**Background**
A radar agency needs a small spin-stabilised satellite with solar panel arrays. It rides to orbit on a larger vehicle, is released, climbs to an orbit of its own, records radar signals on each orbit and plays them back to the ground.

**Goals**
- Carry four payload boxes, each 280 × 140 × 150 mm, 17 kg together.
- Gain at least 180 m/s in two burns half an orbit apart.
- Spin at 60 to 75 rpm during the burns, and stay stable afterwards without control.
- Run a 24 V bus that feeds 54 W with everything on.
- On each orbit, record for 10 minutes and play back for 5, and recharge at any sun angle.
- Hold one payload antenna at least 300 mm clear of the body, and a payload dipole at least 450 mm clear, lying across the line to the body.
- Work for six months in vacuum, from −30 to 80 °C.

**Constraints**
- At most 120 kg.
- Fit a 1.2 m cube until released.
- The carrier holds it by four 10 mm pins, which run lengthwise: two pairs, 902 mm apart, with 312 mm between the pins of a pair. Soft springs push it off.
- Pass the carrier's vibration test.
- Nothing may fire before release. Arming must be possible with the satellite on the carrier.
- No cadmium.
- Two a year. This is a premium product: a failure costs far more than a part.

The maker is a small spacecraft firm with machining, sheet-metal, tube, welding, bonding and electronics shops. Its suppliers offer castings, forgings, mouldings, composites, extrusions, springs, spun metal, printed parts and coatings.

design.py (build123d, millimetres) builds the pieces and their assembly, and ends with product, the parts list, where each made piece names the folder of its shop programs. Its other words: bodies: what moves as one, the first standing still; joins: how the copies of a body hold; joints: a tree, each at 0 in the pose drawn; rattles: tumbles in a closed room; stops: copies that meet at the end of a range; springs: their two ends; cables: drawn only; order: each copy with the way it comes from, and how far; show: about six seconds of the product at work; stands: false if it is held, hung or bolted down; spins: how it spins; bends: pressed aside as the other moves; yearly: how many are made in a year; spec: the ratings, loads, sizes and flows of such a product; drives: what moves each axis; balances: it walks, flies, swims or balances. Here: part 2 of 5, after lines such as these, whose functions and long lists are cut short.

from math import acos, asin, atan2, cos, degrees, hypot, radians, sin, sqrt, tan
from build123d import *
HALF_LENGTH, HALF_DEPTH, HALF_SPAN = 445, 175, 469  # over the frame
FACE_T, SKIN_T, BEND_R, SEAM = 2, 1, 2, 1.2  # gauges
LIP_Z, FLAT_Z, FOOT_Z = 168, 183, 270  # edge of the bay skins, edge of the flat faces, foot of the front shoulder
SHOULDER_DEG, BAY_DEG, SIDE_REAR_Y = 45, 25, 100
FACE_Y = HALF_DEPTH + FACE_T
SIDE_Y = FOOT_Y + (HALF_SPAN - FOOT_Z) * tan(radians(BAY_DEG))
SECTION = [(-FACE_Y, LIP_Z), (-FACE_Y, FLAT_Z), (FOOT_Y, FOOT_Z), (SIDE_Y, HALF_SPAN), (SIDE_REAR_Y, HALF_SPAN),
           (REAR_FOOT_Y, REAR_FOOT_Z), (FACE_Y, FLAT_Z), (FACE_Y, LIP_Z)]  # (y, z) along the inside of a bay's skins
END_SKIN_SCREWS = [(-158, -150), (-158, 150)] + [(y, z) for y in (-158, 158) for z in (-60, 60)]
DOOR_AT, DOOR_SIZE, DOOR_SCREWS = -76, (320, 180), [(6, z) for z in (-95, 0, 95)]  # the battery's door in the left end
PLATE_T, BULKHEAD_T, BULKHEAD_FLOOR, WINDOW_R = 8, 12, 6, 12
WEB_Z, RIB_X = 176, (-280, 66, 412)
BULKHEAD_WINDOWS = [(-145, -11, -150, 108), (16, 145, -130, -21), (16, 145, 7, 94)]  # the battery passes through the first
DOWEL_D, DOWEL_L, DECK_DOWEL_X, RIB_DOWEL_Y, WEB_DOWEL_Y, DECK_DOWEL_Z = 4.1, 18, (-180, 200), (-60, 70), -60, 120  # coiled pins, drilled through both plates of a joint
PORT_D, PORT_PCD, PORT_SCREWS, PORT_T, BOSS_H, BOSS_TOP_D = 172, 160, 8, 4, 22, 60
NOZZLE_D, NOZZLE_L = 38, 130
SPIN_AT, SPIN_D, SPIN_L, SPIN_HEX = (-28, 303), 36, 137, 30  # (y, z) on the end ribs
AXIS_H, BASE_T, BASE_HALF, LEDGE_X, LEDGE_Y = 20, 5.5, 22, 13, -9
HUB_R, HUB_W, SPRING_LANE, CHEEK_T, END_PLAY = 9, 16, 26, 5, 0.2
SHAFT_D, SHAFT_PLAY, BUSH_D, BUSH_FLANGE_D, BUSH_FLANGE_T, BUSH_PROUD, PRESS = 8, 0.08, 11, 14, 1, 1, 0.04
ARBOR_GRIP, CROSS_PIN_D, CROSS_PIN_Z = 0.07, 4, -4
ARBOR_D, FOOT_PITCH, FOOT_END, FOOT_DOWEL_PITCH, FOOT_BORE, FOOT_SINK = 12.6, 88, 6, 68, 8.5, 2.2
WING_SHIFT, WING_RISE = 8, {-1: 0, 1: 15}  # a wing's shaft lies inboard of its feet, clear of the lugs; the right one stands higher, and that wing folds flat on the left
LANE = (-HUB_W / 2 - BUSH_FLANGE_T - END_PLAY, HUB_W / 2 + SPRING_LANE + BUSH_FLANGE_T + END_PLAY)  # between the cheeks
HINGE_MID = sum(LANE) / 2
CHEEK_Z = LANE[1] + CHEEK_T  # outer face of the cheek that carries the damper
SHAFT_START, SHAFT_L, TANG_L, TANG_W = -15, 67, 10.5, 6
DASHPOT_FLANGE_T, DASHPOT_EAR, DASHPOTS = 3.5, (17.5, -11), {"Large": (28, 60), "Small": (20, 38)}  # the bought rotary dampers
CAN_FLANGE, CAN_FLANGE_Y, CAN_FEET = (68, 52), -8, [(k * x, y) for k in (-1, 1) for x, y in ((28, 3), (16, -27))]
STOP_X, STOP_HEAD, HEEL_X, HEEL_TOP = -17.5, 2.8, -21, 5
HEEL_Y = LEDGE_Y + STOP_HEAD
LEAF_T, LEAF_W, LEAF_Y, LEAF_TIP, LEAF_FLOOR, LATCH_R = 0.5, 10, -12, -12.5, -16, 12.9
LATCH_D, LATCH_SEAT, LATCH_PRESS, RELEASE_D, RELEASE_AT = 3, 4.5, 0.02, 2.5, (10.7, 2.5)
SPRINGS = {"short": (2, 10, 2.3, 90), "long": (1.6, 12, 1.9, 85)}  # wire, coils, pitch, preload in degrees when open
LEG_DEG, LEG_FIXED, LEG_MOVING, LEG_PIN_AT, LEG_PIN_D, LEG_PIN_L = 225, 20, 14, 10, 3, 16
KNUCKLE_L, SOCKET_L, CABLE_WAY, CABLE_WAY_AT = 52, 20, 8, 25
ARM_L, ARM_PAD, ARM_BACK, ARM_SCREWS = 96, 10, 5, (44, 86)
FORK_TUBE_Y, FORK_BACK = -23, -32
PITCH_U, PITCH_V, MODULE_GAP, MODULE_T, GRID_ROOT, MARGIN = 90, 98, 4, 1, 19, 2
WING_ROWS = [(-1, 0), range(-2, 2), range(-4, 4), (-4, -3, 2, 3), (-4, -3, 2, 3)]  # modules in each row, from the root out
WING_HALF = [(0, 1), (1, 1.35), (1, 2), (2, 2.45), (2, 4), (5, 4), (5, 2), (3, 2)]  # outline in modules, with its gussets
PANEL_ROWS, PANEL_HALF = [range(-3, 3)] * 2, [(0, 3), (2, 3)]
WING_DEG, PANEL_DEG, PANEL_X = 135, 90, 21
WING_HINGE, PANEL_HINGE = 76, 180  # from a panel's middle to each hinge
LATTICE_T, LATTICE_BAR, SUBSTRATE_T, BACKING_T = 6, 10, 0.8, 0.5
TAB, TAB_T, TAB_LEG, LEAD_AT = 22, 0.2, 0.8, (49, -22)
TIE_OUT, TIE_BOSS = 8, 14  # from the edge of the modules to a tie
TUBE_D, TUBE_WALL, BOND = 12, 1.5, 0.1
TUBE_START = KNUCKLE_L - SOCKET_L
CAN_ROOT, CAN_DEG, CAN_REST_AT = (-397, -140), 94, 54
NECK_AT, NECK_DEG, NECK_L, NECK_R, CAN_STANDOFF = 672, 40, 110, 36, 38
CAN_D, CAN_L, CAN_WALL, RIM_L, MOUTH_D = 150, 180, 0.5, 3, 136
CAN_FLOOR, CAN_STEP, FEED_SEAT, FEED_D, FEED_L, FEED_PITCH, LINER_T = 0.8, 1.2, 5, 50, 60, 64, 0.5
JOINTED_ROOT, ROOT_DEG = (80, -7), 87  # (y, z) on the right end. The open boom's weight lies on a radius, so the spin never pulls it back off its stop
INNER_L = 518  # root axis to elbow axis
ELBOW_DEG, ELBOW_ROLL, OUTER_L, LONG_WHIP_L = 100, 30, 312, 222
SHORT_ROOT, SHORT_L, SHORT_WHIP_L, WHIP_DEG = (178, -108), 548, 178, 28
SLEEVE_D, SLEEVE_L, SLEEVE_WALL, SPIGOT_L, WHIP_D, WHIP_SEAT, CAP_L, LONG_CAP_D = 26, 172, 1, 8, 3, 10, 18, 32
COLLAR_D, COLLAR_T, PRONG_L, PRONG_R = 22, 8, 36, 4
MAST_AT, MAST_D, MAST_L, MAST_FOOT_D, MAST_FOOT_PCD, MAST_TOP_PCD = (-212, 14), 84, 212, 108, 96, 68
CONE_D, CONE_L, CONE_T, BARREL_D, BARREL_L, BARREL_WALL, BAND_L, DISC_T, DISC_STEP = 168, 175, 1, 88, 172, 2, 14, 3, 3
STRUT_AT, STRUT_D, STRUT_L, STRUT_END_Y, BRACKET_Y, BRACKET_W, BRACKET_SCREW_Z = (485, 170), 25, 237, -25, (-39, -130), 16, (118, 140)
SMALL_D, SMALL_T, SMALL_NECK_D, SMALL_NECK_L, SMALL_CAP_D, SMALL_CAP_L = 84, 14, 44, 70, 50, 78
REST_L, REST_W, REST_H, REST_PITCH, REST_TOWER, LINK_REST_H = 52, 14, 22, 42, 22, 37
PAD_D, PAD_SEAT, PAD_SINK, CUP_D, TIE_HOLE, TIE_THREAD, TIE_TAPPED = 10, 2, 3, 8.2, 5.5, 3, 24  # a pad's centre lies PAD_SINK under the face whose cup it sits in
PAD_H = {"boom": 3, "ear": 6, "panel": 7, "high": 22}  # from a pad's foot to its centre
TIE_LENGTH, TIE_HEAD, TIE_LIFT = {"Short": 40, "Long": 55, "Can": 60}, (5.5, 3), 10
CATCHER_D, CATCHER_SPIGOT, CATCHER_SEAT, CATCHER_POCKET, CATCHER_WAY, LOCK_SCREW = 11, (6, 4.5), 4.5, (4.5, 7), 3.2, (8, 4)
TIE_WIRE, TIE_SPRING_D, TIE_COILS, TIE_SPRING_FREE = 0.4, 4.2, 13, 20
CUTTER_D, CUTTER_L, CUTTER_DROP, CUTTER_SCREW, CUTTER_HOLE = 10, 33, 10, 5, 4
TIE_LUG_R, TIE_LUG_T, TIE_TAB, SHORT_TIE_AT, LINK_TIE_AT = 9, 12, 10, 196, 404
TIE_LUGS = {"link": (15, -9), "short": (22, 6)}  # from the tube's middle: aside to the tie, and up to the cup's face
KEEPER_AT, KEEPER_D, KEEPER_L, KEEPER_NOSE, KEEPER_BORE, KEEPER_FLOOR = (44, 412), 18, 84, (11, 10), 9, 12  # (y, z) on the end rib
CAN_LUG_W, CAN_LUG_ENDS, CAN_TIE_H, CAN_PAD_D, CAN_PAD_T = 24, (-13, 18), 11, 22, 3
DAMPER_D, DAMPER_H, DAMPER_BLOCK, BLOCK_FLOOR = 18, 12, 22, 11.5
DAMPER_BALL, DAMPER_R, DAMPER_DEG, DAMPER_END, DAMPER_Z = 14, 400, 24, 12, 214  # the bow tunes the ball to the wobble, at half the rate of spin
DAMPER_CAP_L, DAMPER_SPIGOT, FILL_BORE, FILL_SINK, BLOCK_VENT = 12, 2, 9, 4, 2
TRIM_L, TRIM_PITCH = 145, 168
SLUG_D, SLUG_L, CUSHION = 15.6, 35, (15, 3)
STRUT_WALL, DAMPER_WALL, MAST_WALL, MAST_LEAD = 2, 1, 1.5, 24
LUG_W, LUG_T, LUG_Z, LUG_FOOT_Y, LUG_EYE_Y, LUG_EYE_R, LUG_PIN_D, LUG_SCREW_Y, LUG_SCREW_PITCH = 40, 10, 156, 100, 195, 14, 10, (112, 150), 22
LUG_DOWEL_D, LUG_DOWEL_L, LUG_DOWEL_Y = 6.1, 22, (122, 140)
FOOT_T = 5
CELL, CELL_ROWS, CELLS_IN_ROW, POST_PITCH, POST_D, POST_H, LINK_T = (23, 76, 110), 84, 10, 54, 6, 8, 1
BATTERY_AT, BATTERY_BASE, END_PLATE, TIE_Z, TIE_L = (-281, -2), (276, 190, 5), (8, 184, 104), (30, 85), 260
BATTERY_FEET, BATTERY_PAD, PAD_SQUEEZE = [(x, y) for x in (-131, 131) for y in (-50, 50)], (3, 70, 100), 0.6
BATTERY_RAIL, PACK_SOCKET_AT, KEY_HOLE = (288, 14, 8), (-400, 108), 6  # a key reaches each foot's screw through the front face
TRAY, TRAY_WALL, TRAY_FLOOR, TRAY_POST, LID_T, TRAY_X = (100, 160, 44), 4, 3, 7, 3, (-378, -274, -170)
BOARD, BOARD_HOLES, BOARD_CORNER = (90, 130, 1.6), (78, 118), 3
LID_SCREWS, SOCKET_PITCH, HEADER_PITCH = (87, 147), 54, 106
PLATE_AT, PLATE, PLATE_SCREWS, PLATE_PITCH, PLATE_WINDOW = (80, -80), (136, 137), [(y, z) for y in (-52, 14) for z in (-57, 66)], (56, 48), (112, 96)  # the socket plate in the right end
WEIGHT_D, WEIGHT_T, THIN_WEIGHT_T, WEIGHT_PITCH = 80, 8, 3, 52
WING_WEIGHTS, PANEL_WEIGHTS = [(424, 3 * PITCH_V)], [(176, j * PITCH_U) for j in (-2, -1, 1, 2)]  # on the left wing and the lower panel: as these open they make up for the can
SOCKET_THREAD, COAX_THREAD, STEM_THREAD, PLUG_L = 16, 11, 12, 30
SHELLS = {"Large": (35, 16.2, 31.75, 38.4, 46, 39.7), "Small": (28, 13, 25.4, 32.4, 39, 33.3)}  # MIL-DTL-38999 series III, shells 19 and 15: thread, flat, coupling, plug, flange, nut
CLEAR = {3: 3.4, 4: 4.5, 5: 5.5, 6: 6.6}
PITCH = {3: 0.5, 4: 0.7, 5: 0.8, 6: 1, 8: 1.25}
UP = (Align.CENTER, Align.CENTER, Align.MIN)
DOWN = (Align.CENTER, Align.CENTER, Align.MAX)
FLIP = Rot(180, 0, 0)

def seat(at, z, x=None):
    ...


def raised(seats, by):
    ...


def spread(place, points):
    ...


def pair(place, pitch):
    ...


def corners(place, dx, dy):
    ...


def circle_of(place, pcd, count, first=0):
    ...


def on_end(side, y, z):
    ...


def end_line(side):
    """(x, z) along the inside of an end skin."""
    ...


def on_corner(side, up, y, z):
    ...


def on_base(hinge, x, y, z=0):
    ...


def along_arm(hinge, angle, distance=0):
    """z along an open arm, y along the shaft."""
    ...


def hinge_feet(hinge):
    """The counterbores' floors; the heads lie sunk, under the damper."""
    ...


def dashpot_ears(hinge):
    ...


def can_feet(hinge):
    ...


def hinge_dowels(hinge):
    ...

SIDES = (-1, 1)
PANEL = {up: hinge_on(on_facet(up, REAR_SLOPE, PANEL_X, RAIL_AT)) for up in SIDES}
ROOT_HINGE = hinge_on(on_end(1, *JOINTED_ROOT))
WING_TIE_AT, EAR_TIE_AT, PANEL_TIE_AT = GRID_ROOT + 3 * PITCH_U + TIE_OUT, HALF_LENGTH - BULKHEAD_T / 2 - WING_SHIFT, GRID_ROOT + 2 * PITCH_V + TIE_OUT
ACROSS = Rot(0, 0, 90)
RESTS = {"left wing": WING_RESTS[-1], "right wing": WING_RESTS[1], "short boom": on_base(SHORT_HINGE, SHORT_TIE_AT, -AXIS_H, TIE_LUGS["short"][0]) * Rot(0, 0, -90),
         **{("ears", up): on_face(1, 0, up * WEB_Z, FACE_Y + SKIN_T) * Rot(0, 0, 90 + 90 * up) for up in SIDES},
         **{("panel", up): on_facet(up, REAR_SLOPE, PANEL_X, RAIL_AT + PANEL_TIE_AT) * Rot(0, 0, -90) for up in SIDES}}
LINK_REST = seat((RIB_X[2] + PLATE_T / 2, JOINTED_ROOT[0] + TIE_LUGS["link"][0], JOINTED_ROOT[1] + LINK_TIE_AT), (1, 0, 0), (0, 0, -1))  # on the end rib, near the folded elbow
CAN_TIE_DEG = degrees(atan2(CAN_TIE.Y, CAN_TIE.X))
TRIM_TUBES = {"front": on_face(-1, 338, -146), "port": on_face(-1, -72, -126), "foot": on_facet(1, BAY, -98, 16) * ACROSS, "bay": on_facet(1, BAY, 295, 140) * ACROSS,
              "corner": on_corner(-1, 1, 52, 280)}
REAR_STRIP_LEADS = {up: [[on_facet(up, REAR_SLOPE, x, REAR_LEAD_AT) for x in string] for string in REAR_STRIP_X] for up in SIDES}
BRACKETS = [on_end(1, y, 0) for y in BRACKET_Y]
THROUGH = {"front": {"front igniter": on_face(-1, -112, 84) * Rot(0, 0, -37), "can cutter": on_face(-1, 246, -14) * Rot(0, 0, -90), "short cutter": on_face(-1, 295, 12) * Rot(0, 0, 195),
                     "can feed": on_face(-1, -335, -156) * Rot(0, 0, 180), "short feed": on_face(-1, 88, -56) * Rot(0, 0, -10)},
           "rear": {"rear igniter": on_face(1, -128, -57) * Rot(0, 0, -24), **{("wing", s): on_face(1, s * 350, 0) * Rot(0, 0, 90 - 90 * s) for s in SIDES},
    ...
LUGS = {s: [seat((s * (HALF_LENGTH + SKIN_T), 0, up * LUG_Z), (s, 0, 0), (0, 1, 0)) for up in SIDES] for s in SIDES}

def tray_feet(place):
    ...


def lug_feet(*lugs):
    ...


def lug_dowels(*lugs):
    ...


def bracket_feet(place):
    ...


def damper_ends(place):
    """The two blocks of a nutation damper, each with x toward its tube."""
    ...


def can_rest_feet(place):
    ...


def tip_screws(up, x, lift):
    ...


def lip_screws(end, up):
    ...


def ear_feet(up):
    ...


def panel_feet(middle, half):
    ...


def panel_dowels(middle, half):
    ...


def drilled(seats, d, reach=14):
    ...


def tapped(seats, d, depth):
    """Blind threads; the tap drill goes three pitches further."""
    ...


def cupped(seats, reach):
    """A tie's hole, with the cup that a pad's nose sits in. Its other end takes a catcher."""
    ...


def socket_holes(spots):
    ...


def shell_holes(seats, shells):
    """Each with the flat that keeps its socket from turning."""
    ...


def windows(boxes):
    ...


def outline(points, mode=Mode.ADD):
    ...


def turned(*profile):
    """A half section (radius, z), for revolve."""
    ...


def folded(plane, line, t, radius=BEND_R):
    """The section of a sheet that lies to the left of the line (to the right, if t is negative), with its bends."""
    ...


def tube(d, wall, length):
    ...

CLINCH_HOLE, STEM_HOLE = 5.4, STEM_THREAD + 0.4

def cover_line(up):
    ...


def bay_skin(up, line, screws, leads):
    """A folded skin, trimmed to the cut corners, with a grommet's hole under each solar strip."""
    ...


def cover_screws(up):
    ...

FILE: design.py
def rear_cover(up):
    screws = lip_screws(1, up) + ear_feet(up) + [RESTS["ears", up]] + cover_screws(up) + panel_feet(PANEL[up], PANEL_HINGE) + panel_dowels(PANEL[up], PANEL_HINGE)
    with BuildPart() as part:
        add(bay_skin(up, cover_line(up), screws, sum(REAR_STRIP_LEADS[up], [])))
        drilled(pair(RESTS["panel", up], REST_PITCH), CLINCH_HOLE, 2)
        socket_holes(THROUGH["cover", up])
    return part.part


def make_upper_cover():
    with BuildPart() as part:
        add(rear_cover(1))
    return part.part


def make_lower_cover():
    with BuildPart() as part:
        add(mirror(rear_cover(1), Plane.XY, mode=Mode.PRIVATE))
    return part.part


def end_skin(side):
    """An end face with its two cut corners, and a lap over each side."""
    half = [(-FACE_Y, FLAT_Z), *SECTION[2:3], (SIDE_Y, HALF_SPAN), (SIDE_Y, HALF_SPAN + 5), (SIDE_REAR_Y, HALF_SPAN + 5), *SECTION[4:7]]
    with BuildPart() as part:
        extrude(folded(Plane.XZ, end_line(side), -side * SKIN_T), FACE_Y + 1, both=True)
        with BuildSketch(Plane.YZ):
            outline(half + [(y, -z) for y, z in half[::-1]])
        extrude(amount=2 * HALF_LENGTH, both=True, mode=Mode.INTERSECT)
        drilled([on_end(side, y, z) for y, z in END_SKIN_SCREWS] + [s for up in SIDES for s in tip_screws(up, RIB_X[side + 1], SKIN_T)], CLEAR[4], 3)
        drilled(lug_feet(*LUGS[side]) + lug_dowels(*LUGS[side]), CLEAR[6], 3)
        drilled([on_corner(side, -side, *SPIN_AT)], SPIN_D + 8 - 8 * min(side, 0), 3)
        socket_holes(THROUGH["end", side])
    return part.part


def make_left_end_skin():
    with BuildPart() as part:
        add(end_skin(-1))
        drilled(pair(TRIM_TUBES["corner"], TRIM_PITCH), CLINCH_HOLE, 3)
        drilled([on_end(-1, y, z) for y, z in DOOR_SCREWS], CLEAR[4], 3)
        y0, y1, z0, z1 = BULKHEAD_WINDOWS[0]
        with BuildSketch(Plane(on_end(-1, (y0 + y1) / 2, -(z0 + z1) / 2))):  # under the battery's door
            RectangleRounded(z1 - z0, y1 - y0, WINDOW_R)
        extrude(amount=-SKIN_T, mode=Mode.SUBTRACT)
    return part.part


def make_right_end_skin():
    with BuildPart() as part:
        add(end_skin(1))
        drilled(hinge_feet(ROOT_HINGE) + [s for b in BRACKETS for s in bracket_feet(b)], CLEAR[4])
        drilled([on_corner(1, 1, *KEEPER_AT)], KEEPER_D + 3, 3)
        with BuildSketch(Plane(on_end(1, *PLATE_AT))):  # over the socket plate
            RectangleRounded(*PLATE_WINDOW[::-1], WINDOW_R)
        with BuildSketch(Plane(on_corner(1, 1, LINK_REST.position.Y, LINK_REST.position.Z))):  # the link's rest stands through it
            RectangleRounded(REST_TOWER + 4, REST_W + 3, 2)
        extrude(amount=-SKIN_T, mode=Mode.SUBTRACT)
    return part.part


def make_port_shield():
    """The round boss on each face: it clamps the motor's flange and shields the skin."""
    rim, top, wall = PORT_PCD / 2 - 8, BOSS_TOP_D / 2, 2
    with BuildPart() as part:
        revolve(turned((rim - 3, 0), (PORT_D / 2, 0), (PORT_D / 2, PORT_T), (rim, PORT_T), (top, BOSS_H), (NOZZLE_D / 2 + 3, BOSS_H), (NOZZLE_D / 2 + 3, BOSS_H - wall),
                       (top - 1, BOSS_H - wall), (rim - 3, PORT_T - 1.5)), Axis.Z)
        drilled(circle_of(Pos(), PORT_PCD, PORT_SCREWS, 180 / PORT_SCREWS), CLEAR[4], PORT_T)
    return part.part


# ---- Hinges
CROSS_PIN, LATCH = seat((0, 0, CROSS_PIN_Z), (1, 0, 0)), seat((0, -HUB_R, 0), (0, -1, 0))
STOP_SEAT, LEAF_SEAT = on_base(Pos(), STOP_X, LEDGE_Y), on_base(Pos(), -STOP_X, LEAF_Y - LEAF_T)


def hinge_body(back):
    """Two cheeks on a base, with a ledge for the stop bolt and one for the spring and the latch leaf."""
    with BuildPart() as part:
        with BuildSketch(Plane.XY.offset(LANE[0] - CHEEK_T)):
            lean = atan2(LEDGE_Y, BASE_HALF) + acos(HUB_R / hypot(BASE_HALF, LEDGE_Y))
            x, y = HUB_R * cos(lean), HUB_R * sin(lean)
            outline([(-BASE_HALF, back), (BASE_HALF, back), (BASE_HALF, LEDGE_Y), (x, y), (-x, y), (-BASE_HALF, LEDGE_Y)])
            Circle(HUB_R)
        extrude(amount=LANE[1] - LANE[0] + 2 * CHEEK_T)
        with BuildSketch(Plane(on_base(Pos(), 0, LEDGE_Y, HINGE_MID))):
            Rectangle(3 * BASE_HALF, LANE[1] - LANE[0])
        extrude(amount=AXIS_H, mode=Mode.SUBTRACT)
        with BuildSketch(Plane(on_base(Pos(), 0, LEAF_FLOOR, HINGE_MID))):
            RectangleRounded(2 * LEDGE_X, LANE[1] - LANE[0], 3.5)
        extrude(amount=AXIS_H, mode=Mode.SUBTRACT)
        with Locations(on_base(Pos(), BASE_HALF - 5, LEAF_Y - LEAF_T)):
            Box(14, LEAF_W + 0.3, AXIS_H, align=UP, mode=Mode.SUBTRACT)
        drilled([Pos(0, 0, HINGE_MID)], BUSH_D, SHAFT_L)
        tapped(dashpot_ears(Pos()), 3, CHEEK_T + 0.5)
    return part.part


def clevis(shift=0, rise=0):
    """Its shaft lies so much further along the arm, and so much higher, than a plain one's."""
    feet, reach = Pos(-shift, -rise), LANE[1] - HINGE_MID + CHEEK_T
    with BuildPart() as part:
        add(hinge_body(-AXIS_H - rise))
        with BuildSketch(Plane(on_base(Pos(), 0, -AXIS_H - rise, HINGE_MID))):
            for k in SIDES:
                with Locations((0, k * reach)):
                    Trapezoid(2 * BASE_HALF, FOOT_PITCH / 2 + FOOT_END - reach, 75 if shift else 60, rotation=90 - 90 * k, align=(Align.CENTER, Align.MIN))
        extrude(amount=BASE_T)
        with Locations(*raised(hinge_feet(feet), FOOT_SINK)):
            CounterBoreHole(CLEAR[4] / 2, FOOT_BORE / 2, FOOT_SINK, BASE_T)
        drilled(hinge_dowels(feet), DOWEL_D, BASE_T)
        if rise:
            tapped([STOP_SEAT], 4, 10)
        else:
            drilled([STOP_SEAT], 4)
            drilled([LEAF_SEAT], 3)
    return part.part


def make_clevis():
    return clevis()


def make_left_wing_clevis():
    return clevis(WING_SHIFT, WING_RISE[-1])


def make_right_wing_clevis():
    return clevis(WING_SHIFT, WING_RISE[1])


def make_can_clevis():
    """It stands on one cheek, which is widened to a flange."""
    with BuildPart() as part:
        add(hinge_body(-AXIS_H))
        with BuildSketch(Plane.XY.offset(LANE[1])):
            with Locations((0, CAN_FLANGE_Y)):
                RectangleRounded(*CAN_FLANGE, 6)
            Circle(BUSH_D / 2, mode=Mode.SUBTRACT)
        extrude(amount=CHEEK_T)
        drilled(can_feet(Pos()), CLEAR[4], CHEEK_T)
        drilled(dashpot_ears(Pos()), 3, CHEEK_T)
        drilled([STOP_SEAT], 4)
        drilled([LEAF_SEAT], 3)
    return part.part


def make_elbow_fork():
    mouth = seat((BASE_HALF, FORK_TUBE_Y, HINGE_MID), (1, 0, 0))
    with BuildPart() as part:
        add(hinge_body(FORK_BACK))
        with Locations(mouth):
            CounterBoreHole(CABLE_WAY / 2, (TUBE_D + BOND) / 2, SOCKET_L, 2 * BASE_HALF)
        tapped([STOP_SEAT], 4, 10)
        tapped([LEAF_SEAT], 3, 9)
    return part.part


def make_bush():
    """Its flange takes the end thrust; its other end stands proud of the cheek and centres the damper."""
    length = CHEEK_T + BUSH_PROUD
    with BuildPart() as part:
        revolve(turned((SHAFT_D / 2, -BUSH_FLANGE_T), (BUSH_FLANGE_D / 2, -BUSH_FLANGE_T), (BUSH_FLANGE_D / 2, 0), ((BUSH_D + PRESS) / 2, 0), ((BUSH_D + PRESS) / 2, length - 0.4),
                       (BUSH_D / 2 - 0.3, length), (SHAFT_D / 2, length)), Axis.Z)
    return part.part


def make_hinge_shaft():
    with BuildPart() as part:
        with Locations((0, 0, SHAFT_START)):
            Cylinder((SHAFT_D - SHAFT_PLAY) / 2, SHAFT_L, align=UP)
        chamfer(part.edges().filter_by(GeomType.CIRCLE), 0.5)
        with Locations(*pair(Pos(0, 0, SHAFT_START + SHAFT_L), TANG_W + SHAFT_D)):  # two flats drive the damper
            Box(SHAFT_D, SHAFT_D, TANG_L, align=DOWN, mode=Mode.SUBTRACT)
        drilled([CROSS_PIN], CROSS_PIN_D)
    return part.part


def make_spring_arbor():
    with BuildPart() as part:
        Cylinder(ARBOR_D / 2, SPRING_LANE, align=UP)
        chamfer(part.edges().filter_by(GeomType.CIRCLE), 0.5)
        Hole((SHAFT_D - SHAFT_PLAY - ARBOR_GRIP) / 2)
    return part.part


def level(heading):
    return Vector(heading.X, heading.Y).normalized()


def spring_path(kind):
    """The wire's middle, from the tip of the leg on the arm to the tip of the leg on the ledge."""
    wire, coils, pitch, _ = SPRINGS[kind]
    height = pitch * (coils + (270 - LEG_DEG) / 360)
    coil = Pos(0, 0, HINGE_MID + HUB_W / 2 - height / 2) * Rot(0, 0, LEG_DEG) * Edge.make_helix(pitch, height, -LEDGE_Y - wire / 2)
    first, last = (level(coil % end) for end in (0, 1))
    return [Edge.make_line(coil @ 0 - first * LEG_MOVING, coil @ 0), coil, Edge.make_line(coil @ 1, coil @ 1 + last * LEG_FIXED)]


def torsion_spring(kind):
    (first, coil, last), halves = spring_path(kind), 2 * SPRINGS[kind][1]
    with BuildPart() as part:
        for run in (first, Wire([coil.trim(k / halves, (k + 1) / halves) for k in range(halves)]), last):
            with BuildSketch(Plane(run @ 0, z_dir=level(run % 0))):
                Circle(SPRINGS[kind][0] / 2)
            sweep(path=run, is_frenet=isinstance(run, Wire), clean=False)
    return part.part


def make_short_stroke_spring():
    return torsion_spring("short")


def make_long_stroke_spring():
    return torsion_spring("long")


LEG_PIN = Rot(0, 0, LEG_DEG) * Pos(-LEDGE_Y + LEG_PIN_D / 2, -LEG_PIN_AT)


def hinge_arm(angle, bar):
    """A hub with its heel for the stop bolt, and the bar (along, across) that leaves it at the open angle."""
    with BuildPart() as part:
        with BuildSketch():
            Circle(HUB_R)
            outline([(0, HEEL_Y), (0, HEEL_TOP), (HEEL_X + 7, HEEL_TOP), (HEEL_X, HEEL_TOP - 7), (HEEL_X, HEEL_Y)])
            outline([tuple(Vector(p).rotate(Axis.Z, angle))[:2] for p in bar])
            offset(amount=3.2)
            offset(amount=-3.2)  # leaves the cutter's radius in the inside corners
        extrude(amount=HUB_W / 2, both=True)
        Hole(SHAFT_D / 2)
        with Locations(LEG_PIN * Pos(0, 0, HUB_W / 2)):
            Cylinder(LEG_PIN_D / 2, LEG_PIN_L / 2, align=DOWN, mode=Mode.SUBTRACT)
        drilled([CROSS_PIN], CROSS_PIN_D, 1 - HEEL_X)  # right through, so that a drift finds the shaft's hole and a punch drives the pin out
    return part.part


def knuckle(angle, bar):
    with BuildPart() as part:
        add(hinge_arm(angle, bar))
        with Locations(along_arm(Pos(), angle, KNUCKLE_L)):
            Cylinder((TUBE_D + BOND) / 2, SOCKET_L, align=DOWN, mode=Mode.SUBTRACT)
            Cylinder((CABLE_WAY - 1) / 2, KNUCKLE_L - CABLE_WAY_AT, align=DOWN, mode=Mode.SUBTRACT)
        drilled([Rot(0, 0, angle) * Pos(CABLE_WAY_AT, 0)], CABLE_WAY)
        drilled([LATCH], LATCH_D, HUB_R)
        drilled([Rot(0, 0, angle) * seat((0, *RELEASE_AT), (1, 0, 0))], RELEASE_D)  # a 2 mm pin through the heel presses the leaf off the latch
    return part.part


KNUCKLE_BAR = [(0, -HUB_W / 2), (KNUCKLE_L, -HUB_W / 2), (KNUCKLE_L, HUB_W / 2), (0, HUB_W / 2)]


def make_boom_knuckle():
    return knuckle(90, KNUCKLE_BAR)


def make_root_knuckle():
    return knuckle(ROOT_DEG, KNUCKLE_BAR)


def make_elbow_knuckle():
    return knuckle(ELBOW_DEG, KNUCKLE_BAR)


def make_can_knuckle():
    return knuckle(CAN_DEG, KNUCKLE_BAR)


def arm_screws(hinge, angle):
    return [hinge * Rot(0, 0, angle) * seat((x, -ARM_BACK, 0), (0, -1, 0)) for x in ARM_SCREWS]


def panel_arm(angle):
    with BuildPart() as part:
        add(hinge_arm(angle, [(0, -ARM_BACK), (ARM_L, -ARM_BACK), (ARM_L, ARM_PAD), (HUB_R + 4, ARM_PAD), (0, ARM_BACK)]))
        drilled(arm_screws(Pos(), angle), CLEAR[4], ARM_BACK + ARM_PAD)
    return part.part


def make_wing_arm():
    return panel_arm(WING_DEG)


def make_panel_arm():
    return panel_arm(PANEL_DEG)


def make_latch_leaf():
    """The latch pin bends it 0.9 aside and drops into its hole. To fold a boom again, its tip is pressed down through the knuckle's heel."""
    with BuildPart() as part:
        with BuildSketch():
            with Locations(((LEAF_TIP + BASE_HALF) / 2, 0)):
                RectangleRounded(BASE_HALF - LEAF_TIP, LEAF_W, 1.5)
        extrude(amount=LEAF_T)
        Hole(1.7)
        drilled([Pos(-STOP_X, 0)], CLEAR[3])
    return part.part


def make_latch_pin():
    """Hardened and pressed in. Its cone is shallower than the friction angle, so the leaf can't ride off it."""
    r, tip = (LATCH_D + LATCH_PRESS) / 2, LATCH_R - HUB_R
    with BuildPart() as part:
        revolve(turned((0, -LATCH_SEAT), (r - 0.3, -LATCH_SEAT), (r, 0.3 - LATCH_SEAT), (r, 0.5), (1.25, tip - 0.2), (1.05, tip), (0, tip)), Axis.Z)
    return part.part


# ---- Solar panels: x from the hinge outward, z toward the cells
WING_GRID, PANEL_GRID = (WING_ROWS, WING_HALF, PITCH_U, PITCH_V, WING_HINGE), (PANEL_ROWS, PANEL_HALF, PITCH_V, PITCH_U, PANEL_HINGE)
WING_TIES = [((WING_TIE_AT, 0), (WING_TIE_AT - TIE_OUT - 1, 0))] + [((EAR_TIE_AT, k * WEB_Z), (EAR_TIE_AT, k * 3 * PITCH_V)) for k in SIDES]  # each tie, and the root of its boss
PANEL_TIES = [((PANEL_TIE_AT, 0), (PANEL_TIE_AT - TIE_OUT - 1, 0))]


def module_middles(grid):
    rows, _, along, across, _ = grid
    return {(i, j): (GRID_ROOT + (i + 0.5) * along, (j + 0.5) * across) for i, row in enumerate(rows) for j in row}

def panel_outline(grid):
    _, half, along, across, _ = grid
    with BuildSketch() as shape:
        outline([(GRID_ROOT + i * along, j * across) for i, j in half + [(i, -j) for i, j in half[::-1]]])
        offset(amount=MARGIN)
    return shape.sketch


def weight_screws(weights):
    return [s for at in weights for s in pair(Pos(*at), WEIGHT_PITCH)]


def lattice(grid, ties, weights):
    _, _, along, across, hinge = grid
    hubs = [k * hinge + HINGE_MID for k in SIDES]
    with BuildPart() as part:
        with BuildSketch():
            add(panel_outline(grid))
            for (i, j), (x, y) in module_middles(grid).items():
                edges = sorted([y - across / 2, y + across / 2] + [h + k * 3 for h in hubs for k in SIDES if i == 0 and abs(h - y) < across / 2])
                for low, high in zip(edges[::2], edges[1::2]):  # a bar stays under each hinge arm
                    if high - low > 3 * LATTICE_BAR:
                        with Locations((x, (low + high) / 2)):
                            RectangleRounded(along - LATTICE_BAR, high - low - LATTICE_BAR, 6, mode=Mode.SUBTRACT)
            for tie, root in ties:
                with Locations((Vector(tie) + Vector(root)) / 2):
                    SlotCenterToCenter((Vector(tie) - Vector(root)).length, TIE_BOSS, rotation=90 * (tie[0] == root[0]))
        extrude(amount=LATTICE_T)
        drilled([Pos(x, h) for x in ARM_SCREWS for h in hubs] + weight_screws(weights), 4)
        cupped([Pos(*tie) * FLIP for tie, _ in ties], LATTICE_T)
    return part.part


def substrate(grid, weights):
    with BuildPart() as part:
        extrude(panel_outline(grid), SUBSTRATE_T)
        drilled(weight_screws(weights), CLEAR[4])
        drilled([Pos(*LEAD_AT)], 6)  # both leads, potted, to the pads behind the first module
    return part.part


def make_wing_lattice():
    return lattice(WING_GRID, WING_TIES, WING_WEIGHTS)


def make_wing_substrate():
    return substrate(WING_GRID, WING_WEIGHTS)


def make_wing_backing():
    """The second skin, which makes the wing a stiff sandwich. It clears the arms, and vents each window of the lattice; its modules lie on beads that leave the vents open."""
    with BuildPart() as part:
        with BuildSketch():
            add(panel_outline(WING_GRID))
            with Locations(*[(0, k * WING_HINGE + HINGE_MID) for k in SIDES]):
                RectangleRounded(2 * ARM_L + 2, HUB_W + 2, 2, mode=Mode.SUBTRACT)
        extrude(amount=-BACKING_T)
        drilled([Pos(x, y + k * PITCH_V / 3) for (i, _), (x, y) in module_middles(WING_GRID).items() for k in [1 if y < 0 else -1] if i] + [Pos(LEAD_AT[0], -LEAD_AT[1])], 6)
        drilled([Pos(*LEAD_AT)], CABLE_WAY)
        drilled(weight_screws(WING_WEIGHTS), CLEAR[4])
    return part.part


def make_panel_lattice():
    return lattice(PANEL_GRID, PANEL_TIES, PANEL_WEIGHTS)


def make_panel_substrate():
    return substrate(PANEL_GRID, PANEL_WEIGHTS)


def tab(width, loops):
    """Foil pads, joined across each gap between modules by a hairpin that gives as the panel warms and cools. loops: (inner end, outer end, turn)."""
    with BuildPart() as part:
        with BuildSketch():
            RectangleRounded(width, TAB, 1)
            for start, end, turn in loops:
                with Locations(Rot(0, 0, turn)):
                    with Locations((start - MODULE_GAP / 2, 0)):
                        Rectangle(MODULE_GAP, MODULE_GAP, mode=Mode.SUBTRACT)
                    with Locations(*[(start, k * (MODULE_GAP - TAB_LEG) / 2) for k in SIDES]):
                        Rectangle(end - start - TAB_LEG, TAB_LEG, align=(Align.MIN, Align.CENTER), mode=Mode.SUBTRACT)
                    with Locations((start + TAB_LEG, 0)):
                        Rectangle(end - start, MODULE_GAP - 4 * TAB_LEG, align=(Align.MIN, Align.CENTER), mode=Mode.SUBTRACT)
        extrude(amount=TAB_T)
    return part.part


def make_cross_tab():
    """Joins the corner terminals, all of one sign, of the modules that meet under it."""
    return tab(TAB, [(MODULE_GAP / 2, TAB / 2, turn) for turn in range(0, 360, 90)])


def make_edge_tab():
    return tab(TAB / 2, [(-TAB / 4, TAB / 4, 0)])


# ---- Booms
def neck_points():
    """The can boom's corners, with z along the boom from the shaft, x away from the can and y across."""
    knee = Vector(0, 0, NECK_AT)
    turn = knee + Vector(0, sin(radians(NECK_DEG)), cos(radians(NECK_DEG))) * NECK_L
    return [Vector(0, 0, TUBE_START), knee, turn, turn - Vector(CAN_STANDOFF + SOCKET_L, 0, 0)]


def neck_path():
    with BuildLine() as path:
        FilletPolyline(*neck_points(), radius=NECK_R)
    return path.wire()


def make_can_boom():
    path = neck_path()
    with BuildPart() as part:
        with BuildSketch(Plane.XY.offset(TUBE_START)):
            Circle(TUBE_D / 2)
            Circle(TUBE_D / 2 - TUBE_WALL, mode=Mode.SUBTRACT)
        sweep(path=path)
    return part.part


def make_can_base():
    r, inner, top = CAN_D / 2, CAN_D / 2 - CAN_WALL - BOND, CAN_FLOOR + CAN_STEP
    with BuildPart() as part:
        revolve(turned(((TUBE_D + BOND) / 2, 0), (r - 0.3, 0), (r, 0.3), (r, CAN_FLOOR), (inner, CAN_FLOOR), (inner, top - 0.5), (inner - 0.5, top), (FEED_PITCH / 2 + 6, top), (FEED_PITCH / 2 + 6, FEED_SEAT),
                       (TUBE_D, FEED_SEAT), (TUBE_D, SOCKET_L + 3), (CABLE_WAY / 2, SOCKET_L + 3), (CABLE_WAY / 2, SOCKET_L), ((TUBE_D + BOND) / 2, SOCKET_L)), Axis.Z)
        drilled(circle_of(Pos(), FEED_PITCH, 3), 3)
    return part.part


def make_can_shell():
    """Rolled from sheet, with a welded seam."""
    return tube(CAN_D, CAN_WALL, CAN_L - CAN_FLOOR - RIM_L)


def make_can_rim():
    r, inner = CAN_D / 2, CAN_D / 2 - CAN_WALL - BOND
    with BuildPart() as part:
        revolve(turned((MOUTH_D / 2, -CAN_STEP), (inner - 0.5, -CAN_STEP), (inner, 0.5 - CAN_STEP), (inner, 0), (r, 0), (r, RIM_L - 1), (r - 1, RIM_L), (MOUTH_D / 2 + 2, RIM_L), (MOUTH_D / 2, RIM_L - 2)), Axis.Z)
    return part.part


LINER_L = CAN_L - RIM_L - CAN_STEP - FEED_SEAT - FEED_L - 0.5
MANDRELS = {"liner": [(12, 0), (FEED_D / 2 + 5, 0), (MOUTH_D / 2 + 1, LINER_L - LINER_T)],
            "cone": [(STEM_HOLE / 2, 0), (BARREL_D / 2 - CONE_T, 0), (CONE_D / 2 - 2 * CONE_T, CONE_L - CONE_T - 0.2)]}  # inside the spun shells


def spun(kind, t):
    with BuildPart() as part:
        revolve(folded(Plane.XZ, MANDRELS[kind], -t, 2 * BEND_R), Axis.Z)
    return part.part


def make_can_liner():
    return spun("liner", LINER_T)


def make_inner_link():
    return tube(TUBE_D, TUBE_WALL, INNER_L - TUBE_START - BASE_HALF + SOCKET_L)


def make_outer_link():
    return tube(TUBE_D, TUBE_WALL, OUTER_L - CAP_L - TUBE_START)


def make_short_boom():
    return tube(TUBE_D, TUBE_WALL, SHORT_L - CAP_L - TUBE_START)


def make_antenna_sleeve():
    return tube(SLEEVE_D, SLEEVE_WALL, SLEEVE_L)


SPIGOT_R, SOCKET_R = (SLEEVE_D - BOND) / 2 - SLEEVE_WALL, (TUBE_D + BOND) / 2


def make_sleeve_insulator():
    with BuildPart() as part:
        revolve(turned((SOCKET_R, -5), (SLEEVE_D / 2 - 3, -5), (SLEEVE_D / 2, -2), (SLEEVE_D / 2, 0), (SPIGOT_R, 0), (SPIGOT_R, SPIGOT_L - 0.5), (SPIGOT_R - 0.5, SPIGOT_L), (SOCKET_R, SPIGOT_L)), Axis.Z)
    return part.part


def make_sleeve_ferrule():
    """Bonded with silver epoxy under the cap, it joins the sleeve to the tube and the feed's braid: the sleeve is the dipole's second half."""
    with BuildPart() as part:
        Cylinder(SPIGOT_R, SPIGOT_L, align=UP)
        chamfer(part.edges().filter_by(GeomType.CIRCLE), 0.5)
        Hole(SOCKET_R)
    return part.part


def whip_cap(d, whip):
    with BuildPart() as part:
        revolve(turned((SOCKET_R, -SPIGOT_L), (SPIGOT_R - 0.5, -SPIGOT_L), (SPIGOT_R, 0.5 - SPIGOT_L), (SPIGOT_R, 0), (d / 2, 0), (d / 2, CAP_L - 3), (d / 2 - 3, CAP_L), (0, CAP_L), (0, 0), (SOCKET_R, 0)), Axis.Z)
        drilled([Pos()], 2, CAP_L - WHIP_SEAT + 1)  # for the feed wire
        with Locations(whip):
            Cylinder((WHIP_D + BOND) / 2, CAP_L, align=UP, mode=Mode.SUBTRACT)
    return part.part


LONG_WHIP, SHORT_WHIP = Pos(0, 0, CAP_L - WHIP_SEAT), seat((-3, 0, CAP_L - WHIP_SEAT), (1, 0, 0))


def make_long_whip_cap():
    return whip_cap(LONG_CAP_D, LONG_WHIP)


def make_short_whip_cap():
    return whip_cap(SLEEVE_D, SHORT_WHIP)


def whip(length):
    with BuildPart() as part:
        Cylinder(WHIP_D / 2, length, align=UP)
        chamfer(part.edges().filter_by(GeomType.CIRCLE), 0.5)
    return part.part


def make_long_whip():
    return whip(LONG_WHIP_L + WHIP_SEAT)


def make_short_whip():
    return whip(SHORT_WHIP_L)


def make_boom_collar():
    """Its prong is a lashing eye for handling; on the inner link the folded outer link lies against it."""
    with BuildPart() as part:
        with BuildSketch():
            Circle(COLLAR_D / 2)
            with Locations((PRONG_L / 2, 0)):
                SlotCenterToCenter(PRONG_L, 2 * PRONG_R)
        extrude(amount=COLLAR_T)
        Hole(SOCKET_R)
        drilled([Pos(PRONG_L, 0)], 3)
    return part.part


# ---- Fixed antennas
def make_mast():
    r, bore, neck = MAST_D / 2, MAST_D / 2 - MAST_WALL, MAST_TOP_PCD / 2 - 7
    with BuildPart() as part:
        revolve(turned((bore, 0), (MAST_FOOT_D / 2, 0), (MAST_FOOT_D / 2, PLATE_T), (r, PLATE_T), (r, MAST_L), (neck, MAST_L), (neck, MAST_L - PLATE_T), (bore, MAST_L - PLATE_T)), Axis.Z)
        drilled(circle_of(Pos(), MAST_FOOT_PCD, 4, 45), CLEAR[4], PLATE_T)
        drilled(circle_of(Pos(0, 0, MAST_L), MAST_TOP_PCD, 4, 45), 4, PLATE_T)
        drilled([seat((0, r, MAST_LEAD), (0, 1, 0))], 8, 6)
    return part.part


def make_cone_plate():
    spigot = CONE_D / 2 - 2 * CONE_T - BOND
    lean = (MANDRELS["cone"][2][0] - MANDRELS["cone"][1][0]) / CONE_L
    with BuildPart() as part:
        revolve(turned((10, 0), (CONE_D / 2, 0), (CONE_D / 2, DISC_T), (spigot, DISC_T), (spigot - lean * DISC_STEP, DISC_T + DISC_STEP),
                       (spigot - 2 * DISC_STEP, DISC_T + DISC_STEP), (spigot - 3 * DISC_STEP, DISC_T), (10, DISC_T)), Axis.Z)
        drilled(circle_of(Pos(), MAST_TOP_PCD, 4, 45), CLEAR[4])
    return part.part


def make_antenna_cone():
    return spun("cone", CONE_T)


def barrel_cup(hole):
    r, bore = BARREL_D / 2 + 2, (BARREL_D + BOND) / 2
    with BuildPart() as part:
        revolve(turned((hole / 2, 0), (r - 1.5, 0), (r, 1.5), (r, BAND_L), (bore + 0.5, BAND_L), (bore, BAND_L - 0.5), (bore, DISC_T), (hole / 2, DISC_T)), Axis.Z)
    return part.part


def make_barrel_band():
    return barrel_cup(STEM_HOLE)


def make_barrel_cap():
    return barrel_cup(2)  # vented


def make_barrel():
    return tube(BARREL_D, BARREL_WALL, BARREL_L - 2 * DISC_T)


def make_strut():
    return tube(STRUT_D, STRUT_WALL, STRUT_L)


STRUT_EYE = (STRUT_AT[1], STRUT_AT[0] - HALF_LENGTH - SKIN_T)  # in a bracket: along the end face, and out from it


def make_strut_bracket():
    (x, h), r, heel = STRUT_EYE, STRUT_D / 2 + 6, BRACKET_SCREW_Z[0] - 8
    with BuildPart() as part:
        with BuildSketch(Plane.XZ) as shape:
            outline([(heel, 0), (x + 8, 0), (x + r, h - 14), (x + r, h + r), (x - r, h + r), (x - r, BASE_T), (heel, BASE_T)])
            fillet(shape.vertices().group_by(Axis.Y)[-1], 12)
            fillet(shape.vertices().sort_by_distance((x - r, BASE_T))[0], 5.5)
        extrude(amount=BRACKET_W / 2, both=True)
        drilled([seat((x, 0, h), (0, 1, 0))], STRUT_D + BOND)
        drilled(bracket_feet(Pos()), CLEAR[4])
        drilled([Pos(x, 0, h + r)], 5, r)
    return part.part


def make_strut_head():
    r, socket = SMALL_D / 2, (STRUT_D + BOND) / 2
    with BuildPart() as part:
        revolve(turned((socket, -12), (socket + 3, -12), (socket + 3, 0), (r - 1, 0), (r, 1), (r, SMALL_T - 8), (SMALL_NECK_D / 2 + 2, SMALL_T), (STEM_THREAD / 2, SMALL_T), (STEM_THREAD / 2, 0), (socket, 0)), Axis.Z)
    return part.part


def make_small_radome():
    r, bore = SMALL_CAP_D / 2, (SMALL_NECK_D + BOND) / 2
    with BuildPart() as part:
        revolve(turned((bore, -10), (r, -10), (r, SMALL_CAP_L), (0, SMALL_CAP_L), (0, SMALL_CAP_L - 5), (bore - 2, SMALL_CAP_L - 5), (bore - 2, 0), (bore, 0)), Axis.Z)
        fillet(part.edges().filter_by(GeomType.CIRCLE).sort_by(Axis.Z)[-1], 8)
    return part.part


# ---- Hold-downs, dampers, lugs
CAN_TOP = seat((0, REST_H / 2, CHEEK_Z + CAN_TIE_H), (0, 1, 0), (0, 0, 1))  # the can's tie lies level, the way that its boom leaves
CUTTER, CUTTER_LOCK = seat((0, 0, -CUTTER_DROP), (0, -1, 0), (1, 0, 0)), seat((REST_TOWER / 2, 0, -CUTTER_DROP), (1, 0, 0))  # under the top of a rest


def tie_way(top):
    """The pad's seat, the cutter's bore with its set screw, and beyond it the tie's thread."""
    with Locations(top):
        CounterBoreHole(TIE_HOLE / 2, (PAD_D + BOND) / 2, PAD_SEAT, CUTTER_DROP)
    tapped([top], TIE_THREAD, TIE_TAPPED)
    drilled([top * CUTTER], CUTTER_D + BOND)
    drilled([top * CUTTER_LOCK], CUTTER_SCREW, REST_TOWER / 2)


def rest(height):
    with BuildPart() as part:
        with BuildSketch():
            RectangleRounded(REST_L, REST_W, 3)
        extrude(amount=BASE_T)
        Box(REST_TOWER, REST_W, height, align=UP)
        drilled(pair(Pos(), REST_PITCH), CLEAR[4])
        tie_way(Pos(0, 0, height))
    return part.part


def make_rest():
    return rest(REST_H)


def make_link_rest():
    return rest(LINK_REST_H)


def make_can_rest():
    """Its wide foot spreads the can's overturning load into the face."""
    with BuildPart() as part:
        with BuildSketch():
            RectangleRounded(REST_L, REST_L, 5)
        extrude(amount=BASE_T)
        Box(CAN_LUG_W, REST_H, CAN_TOP.position.Z + REST_TOWER / 2, align=UP)
        drilled(can_rest_feet(Pos()), CLEAR[4])
        tie_way(CAN_TOP)
    return part.part


def pad(kind):
    with BuildPart() as part:
        Cylinder(PAD_D / 2, PAD_H[kind], align=UP)
        with Locations((0, 0, PAD_H[kind])):
            Sphere(PAD_D / 2, arc_size1=0, align=UP)
        Hole(TIE_HOLE / 2)
    return part.part


def make_boom_pad():
    return pad("boom")


def make_ear_pad():
    return pad("ear")


def make_panel_pad():
    return pad("panel")


def make_high_pad():
    return pad("high")


def make_link_keeper():
    """The folded outer link lies behind its nose, which wedges it onto its stop as the inner link is tied down. It slides off when the inner link swings out."""
    r, (tip, nose) = KEEPER_D / 2, KEEPER_NOSE
    return revolved((CLEAR[5] / 2, 0), (r, 0), (r, KEEPER_L - nose), (tip / 2, KEEPER_L), (KEEPER_BORE / 2, KEEPER_L), (KEEPER_BORE / 2, KEEPER_FLOOR), (CLEAR[5] / 2, KEEPER_FLOOR))


CATCHER_ROOF = CATCHER_SEAT + TIE_LIFT + TIE_HEAD[1]
CATCHER_FLOOR, CATCHER_TOP = CATCHER_SEAT - CATCHER_POCKET[1], CATCHER_ROOF + LOCK_SCREW[1]


def make_tie_catcher():
    """The tie's head bears on its seat, over the spring's pocket. A hollow lock screw closes it: the key passes, the head doesn't."""
    r, (spigot, deep), pocket, bore = CATCHER_D / 2, CATCHER_SPIGOT, CATCHER_POCKET[0] / 2, (LOCK_SCREW[0] - PITCH[LOCK_SCREW[0]]) / 2
    with BuildPart() as part:
        revolve(turned((CATCHER_WAY / 2, -deep), (spigot / 2 - 0.3, -deep), (spigot / 2, 0.3 - deep), (spigot / 2, 0), (r, 0), (r, CATCHER_TOP), (bore, CATCHER_TOP), (bore, CATCHER_SEAT),
                       (pocket, CATCHER_SEAT), (pocket, CATCHER_FLOOR), (CATCHER_WAY / 2, CATCHER_FLOOR)), Axis.Z)
        tapped([Pos(0, 0, CATCHER_TOP)], LOCK_SCREW[0], LOCK_SCREW[1] + 2)
    return part.part


def make_tie_spring():
    """It presses with 0.9 N as drawn, and with 4 N when the tie is tight."""
    return tube(TIE_SPRING_D, TIE_WIRE, CATCHER_POCKET[1] + TIE_LIFT)


def make_can_pad():
    """Its flat face takes the can's moment, its cone the thrust along the spin axis."""
    r, top, cone = PAD_D / 2, PAD_SEAT + CAN_PAD_T, CUP_D / 2 - 0.1
    return revolved((TIE_HOLE / 2, 0), (r, 0), (r, PAD_SEAT), (CAN_PAD_D / 2, PAD_SEAT), (CAN_PAD_D / 2, top), (cone, top), (cone - 0.9, top + 0.9), (TIE_HOLE / 2, top + 0.9))


def tie_lug(kind):
    """Bonded on a boom; z runs along the tube, and the cup looks toward -y."""
    reach, face = TIE_LUGS[kind]
    with BuildPart() as part:
        with BuildSketch():
            Circle(TIE_LUG_R)
            outline([(0, 0), (TIE_LUG_R, 0), (TIE_LUG_R, face + TIE_TAB), (0, face + TIE_TAB)])
            with Locations((0, face)):
                Rectangle(reach + TIE_BOSS / 2, TIE_TAB, align=Align.MIN)
        extrude(amount=TIE_LUG_T / 2, both=True)
        Hole(SOCKET_R)
        cupped([seat((reach, face, 0), (0, -1, 0))], TIE_TAB)
    return part.part


def make_tie_lug():
    return tie_lug("link")


def make_short_boom_lug():
    return tie_lug("short")


CAN_LUG_TIE = Rot(0, 0, CAN_TIE_DEG - NECK_DEG) * seat((0, 0, CAN_TIE_H), (0, 1, 0))  # in the lug, from its cup toward its catcher


def make_can_lug():
    """A saddle that is bonded over the neck, close under the can; x runs along the tube, and the block lies along the tie."""
    with BuildPart() as part:
        with Locations(Rot(0, 0, CAN_TIE_DEG - NECK_DEG) * Pos(0, -sum(CAN_LUG_ENDS) / 2, -TUBE_D / 2)):
            Box(CAN_LUG_W, CAN_LUG_ENDS[1] - CAN_LUG_ENDS[0], TUBE_D / 2 + CAN_TIE_H + CAN_PAD_D / 2, align=UP)
        with BuildSketch(Plane.YZ):
            with Locations((0, -TUBE_D / 2)):
                SlotCenterToCenter(TUBE_D, 2 * SOCKET_R, rotation=90)
        extrude(amount=2 * CAN_LUG_W, both=True, mode=Mode.SUBTRACT)
        cupped([CAN_LUG_TIE * Pos(0, 0, -CAN_LUG_ENDS[1]) * FLIP], CAN_LUG_ENDS[1] - CAN_LUG_ENDS[0])
    return part.part


def damper_path():
    ends = [(end * Pos(BLOCK_FLOOR + DAMPER_CAP_L + x, 0, DAMPER_H)).position for end in damper_ends(Pos()) for x in (0, DAMPER_END)]
    with BuildLine() as path:
        Line(ends[0], ends[1])
        ThreePointArc(ends[1], (0, 0, DAMPER_H), ends[3])
        Line(ends[3], ends[2])
    return path.wire()


def make_damper_tube():
    """The spin centres the ball in the bow. Its two caps are TIG-welded on, dry, and it is leak-tested. Then four fifths of it are filled with 2 cSt silicone oil through one cap,
    while the other vents, and a sealing screw shuts each. The nitrogen that is left takes the oil's swell: 1.7 bar at 80 C."""
    path = damper_path()
    with BuildPart() as part:
        with BuildSketch(Plane(path @ 0, z_dir=path % 0)):
            Circle(DAMPER_D / 2)
            Circle(DAMPER_D / 2 - DAMPER_WALL, mode=Mode.SUBTRACT)
        sweep(path=path)
    return part.part


def make_damper_cap():
    """Hollow at the seam, to weld evenly. The fill screw's O-ring seals on the floor of its recess."""
    r, spigot, hollow = DAMPER_D / 2, (DAMPER_D - BOND) / 2 - DAMPER_WALL, DAMPER_BALL / 2 - 0.5
    return revolved((hollow, -DAMPER_SPIGOT), (spigot - 0.3, -DAMPER_SPIGOT), (spigot, 0.3 - DAMPER_SPIGOT), (spigot, 0), (r, 0), (r, DAMPER_CAP_L - 0.5), (r - 0.5, DAMPER_CAP_L),
                    (FILL_BORE / 2, DAMPER_CAP_L), (FILL_BORE / 2, DAMPER_CAP_L - FILL_SINK), (2, DAMPER_CAP_L - FILL_SINK), (2, 2), (hollow, 2))


def make_trim_tube():
    """It holds brass slugs or acetal blanks, which are changed from outside for the last trim."""
    return tube(DAMPER_D, DAMPER_WALL, TRIM_L)


def make_trim_slug():
    with BuildPart() as part:
        Cylinder(SLUG_D / 2, SLUG_L, align=UP)
        chamfer(part.edges().filter_by(GeomType.CIRCLE), 0.5)
    return part.part


def make_damper_block():
    """Takes the end of a damper or a trim tube and holds it off its seat; its socket is vented. Its screw is at the origin, the tube toward +x."""
    with BuildPart() as part:
        with BuildSketch():
            with Locations(((BLOCK_FLOOR + 8 - 6) / 2, 0)):
                RectangleRounded(BLOCK_FLOOR + 8 + 6, DAMPER_BLOCK, 1.5)
        extrude(amount=DAMPER_H + DAMPER_BLOCK / 2)
        with Locations((BLOCK_FLOOR - 4 - 10, 0, BASE_T)):
            Box(20, 2 * DAMPER_BLOCK, 30, align=UP, mode=Mode.SUBTRACT)
        drilled([Pos()], CLEAR[4])
        with Locations(seat((BLOCK_FLOOR, 0, DAMPER_H), (1, 0, 0))):
            Cylinder((DAMPER_D + BOND) / 2, 10, align=UP, mode=Mode.SUBTRACT)
            Hole(BLOCK_VENT / 2, 5)
    return part.part


def make_separation_lug():  # the launcher's pin goes through the eye
    with BuildPart() as part:
        with BuildSketch():
            with Locations(((LUG_FOOT_Y + HALF_DEPTH - 10) / 2, 0)):
                RectangleRounded(HALF_DEPTH - 10 - LUG_FOOT_Y, LUG_W, 5)
            with Locations((LUG_EYE_Y, 0)):
                Circle(LUG_EYE_R)
            make_hull()
        extrude(amount=LUG_T)
        drilled(lug_feet(Pos()), CLEAR[6])
        drilled(lug_dowels(Pos()), LUG_DOWEL_D)
        drilled([Pos(LUG_EYE_Y, 0)], LUG_PIN_D)
    return part.part


def weight(t):
    with BuildPart() as part:
        with BuildSketch():
            Circle(WEIGHT_D / 2)
        extrude(amount=t)
        drilled(pair(Pos(), WEIGHT_PITCH), CLEAR[4])
    return part.part


def make_balance_weight():
    return weight(WEIGHT_T)


def make_thin_weight():
    return weight(THIN_WEIGHT_T)


# ---- Battery and electronics boxes
STACK_L = CELLS_IN_ROW * CELL[0]
END_PLATE_SCREWS = [seat((-(STACK_L + END_PLATE[0]) / 2, y, 0), (0, 0, -1)) for y in (-40, 40)]  # one plate is fixed, the other floats on the tie rods
TIES = [(k * (END_PLATE[1] / 2 - 7), z) for k in SIDES for z in TIE_Z]


def make_battery_rail():
    """The battery slides on two of them, out through its door."""
    with BuildPart() as part:
        Box(*BATTERY_RAIL, align=DOWN)
        drilled(spread(Pos(), {(x, 0) for x, _ in BATTERY_FEET}), CLEAR[5])
    return part.part


def make_battery_base():
    """Its far feet are open slots, which slide under their slackened screws."""
    with BuildPart() as part:
        with BuildSketch():
            RectangleRounded(*BATTERY_BASE[:2], 8)
            for x, y in BATTERY_FEET[2:]:
                SlotCenterPoint((x + 10, y), (x, y), CLEAR[5], mode=Mode.SUBTRACT)
        extrude(amount=BATTERY_BASE[2])
        drilled(spread(Pos(), BATTERY_FEET[:2]), CLEAR[5])
        with Locations(*END_PLATE_SCREWS):
            CounterSinkHole(CLEAR[4] / 2, 4.5, BATTERY_BASE[2], 90)
    return part.part


def make_battery_end_plate():
    with BuildPart() as part:
        with BuildSketch(Plane.YZ) as plate:
            Rectangle(*END_PLATE[1:], align=(Align.CENTER, Align.MIN))
            fillet(plate.vertices().group_by(Axis.Y)[-1], 8)
            windows([(-62, -16, 30, 82), (16, 62, 30, 82)])
        extrude(amount=END_PLATE[0] / 2, both=True)
        drilled([seat((0, y, z), (1, 0, 0)) for y, z in TIES], CLEAR[5])
        tapped([seat((0, s.position.Y, 0), (0, 0, -1)) for s in END_PLATE_SCREWS], 4, 13)
    return part.part


def strap(span):
    with BuildPart() as part:
        with BuildSketch():
            SlotCenterToCenter(span, 2 * POST_D)
        extrude(amount=LINK_T)
        drilled(pair(Pos(), span), POST_D + 0.2)
    return part.part


def make_cell_link():
    return strap(CELL[0])


def make_tray():
    (w, l, h), boss = TRAY, TRAY[0] - LID_SCREWS[0]
    with BuildPart() as part:
        with BuildSketch():
            RectangleRounded(w, l + 30, 6)
        extrude(amount=FOOT_T)
        with BuildSketch():
            RectangleRounded(w, l, 6)
        extrude(amount=h)
        with BuildSketch(Plane.XY.offset(TRAY_FLOOR + TRAY_POST)) as room:
            Rectangle(w - 2 * TRAY_WALL, l - 2 * boss)
            Rectangle(w - 2 * boss, l - 2 * TRAY_WALL)
            fillet(room.vertices(), 4.2)
        extrude(amount=h, mode=Mode.SUBTRACT)
        with BuildSketch(Plane.XY.offset(TRAY_FLOOR)) as well:  # leaves a post under each corner of the board
            Rectangle(w - 2 * TRAY_WALL, BOARD_HOLES[1] - 8)
            Rectangle(BOARD_HOLES[0] - 8, l - 2 * boss)
            fillet(well.vertices(), 4.2)
        extrude(amount=TRAY_POST, mode=Mode.SUBTRACT)
        drilled(tray_feet(Pos()), CLEAR[5], FOOT_T)
        drilled(corners(Pos(), *BOARD_HOLES), 3)
        tapped(corners(Pos(0, 0, h), *LID_SCREWS), 3, 7)
    return part.part


def make_tray_lid():
    with BuildPart() as part:
        with BuildSketch():
            RectangleRounded(*TRAY[:2], 6)
        extrude(amount=LID_T)
        drilled(corners(Pos(), *LID_SCREWS), CLEAR[3])
        shell_holes(pair(Pos(0, 0, LID_T) * ACROSS, SOCKET_PITCH), SHELLS)
    return part.part


def make_socket_plate():
    with BuildPart() as part:
        with BuildSketch():
            with Locations((0, sum(z for _, z in PLATE_SCREWS) / 4)):
                RectangleRounded(*PLATE, 6)
        extrude(amount=-LID_T)
        drilled(spread(Pos(), PLATE_SCREWS), CLEAR[4])
        shell_holes(corners(Pos(), *PLATE_PITCH), ("Small", "Large") * 2)
    return part.part


def bare_board():
    with BuildPart() as part:
        with BuildSketch():
            RectangleRounded(*BOARD[:2], BOARD_CORNER)
        extrude(amount=BOARD[2])
        drilled(corners(Pos(), *BOARD_HOLES), 3.2)
    return part.part


def make_power_board():
    """Blocking diodes and a shunt regulator for the arrays, the bus fuses, three switches, the low-voltage cut-off and the 12 V regulator."""
    return bare_board()


def make_timer_board():
    """Crystal clock, step counter and pulse former, and a switch in each leg of the six firing circuits."""
    return bare_board()


def make_telemetry_board():
    """A 16-channel commutator for housekeeping, a channel each for the sun and horizon sensors, and the programmer that times record and playback."""
    return bare_board()


# ---- Bought parts, to their catalogue sizes
def screw(d, length, head_d, head_h, kind="cap"):
    """ISO 4762 cap, ISO 7380 button, ISO 10642 countersunk or ISO 4017 hexagon head."""
    with BuildPart() as part:
        Cylinder(d / 2, length, align=DOWN)
        if kind == "cap":
            Cylinder(head_d / 2, head_h, align=UP)
        elif kind == "button":
            revolve(turned((0, 0), (head_d / 2, 0), (head_d / 2, 0.15 * head_h), (0.45 * head_d, 0.4 * head_h), (0.2 * head_d, head_h), (0, head_h)), Axis.Z)
        elif kind == "countersunk":
            Cone(d / 2, head_d / 2, head_h, align=DOWN)
        else:
            extrude(hexagon(head_d), head_h)
        if kind != "hexagon":
            extrude(Pos(0, 0, head_h * (kind != "countersunk")) * hexagon(0.6 * d), -0.5 * head_h, mode=Mode.SUBTRACT)
    return part.part


def hexagon(across_flats):
    with BuildSketch() as shape:
        RegularPolygon(across_flats / 2, 6, major_radius=False)
    return shape.sketch


def nut(d, across_flats, height):
    with BuildPart() as part:
        extrude(hexagon(across_flats), height)
        Hole(d / 2)
    return part.part


def revolved(*profile):
    with BuildPart() as part:
        revolve(turned(*profile), Axis.Z)
    return part.part


def rod(d, length, align=UP):
    with BuildPart() as part:
        Cylinder(d / 2, length, align=align)
    return part.part


def coiled_pin(d, length):
    with BuildPart() as part:
        Cylinder(d / 2, length, align=DOWN)
        Hole(0.3 * d)
    return part.part


def make_clinch_nut():
    return revolved((2, -0.9), (CLINCH_HOLE / 2, -0.9), (CLINCH_HOLE / 2, 0), (3.95, 0), (3.95, 2), (2, 2))


def grommet(hole, length, lip=1.5):
    """Bonded into its hole with silicone."""
    r = (hole - BOND) / 2
    return revolved((2, -length), (r, -length), (r, 0), (r + lip, 0), (r + lip, 1.5), (2, 1.5))


def make_damper_ball():
    with BuildPart() as part:
        Sphere(DAMPER_BALL / 2)
    return part.part


def dashpot_case(size):
    """Sealed two-vane rotary damper: its mouth sits on the bush, and two screws hold its flange."""
    ears, (d, length) = [(k * DASHPOT_EAR[0], DASHPOT_EAR[1]) for k in SIDES], DASHPOTS[size]
    with BuildPart() as part:
        with BuildSketch():
            with Locations((0, DASHPOT_EAR[1])):
                SlotCenterToCenter(2 * DASHPOT_EAR[0], 6.2)
            outline(ears + [(0, d / 2 - 2)])
        extrude(amount=DASHPOT_FLANGE_T)
        Cylinder(d / 2, length, align=UP)
        revolve(turned((0, 0), (BUSH_D / 2 + 0.1, 0), (BUSH_D / 2 + 0.1, 1.3), (7.05, 1.3), (7.05, 15), (0, 15)), Axis.Z, mode=Mode.SUBTRACT)
        drilled(spread(Pos(), ears), CLEAR[3])
    return part.part
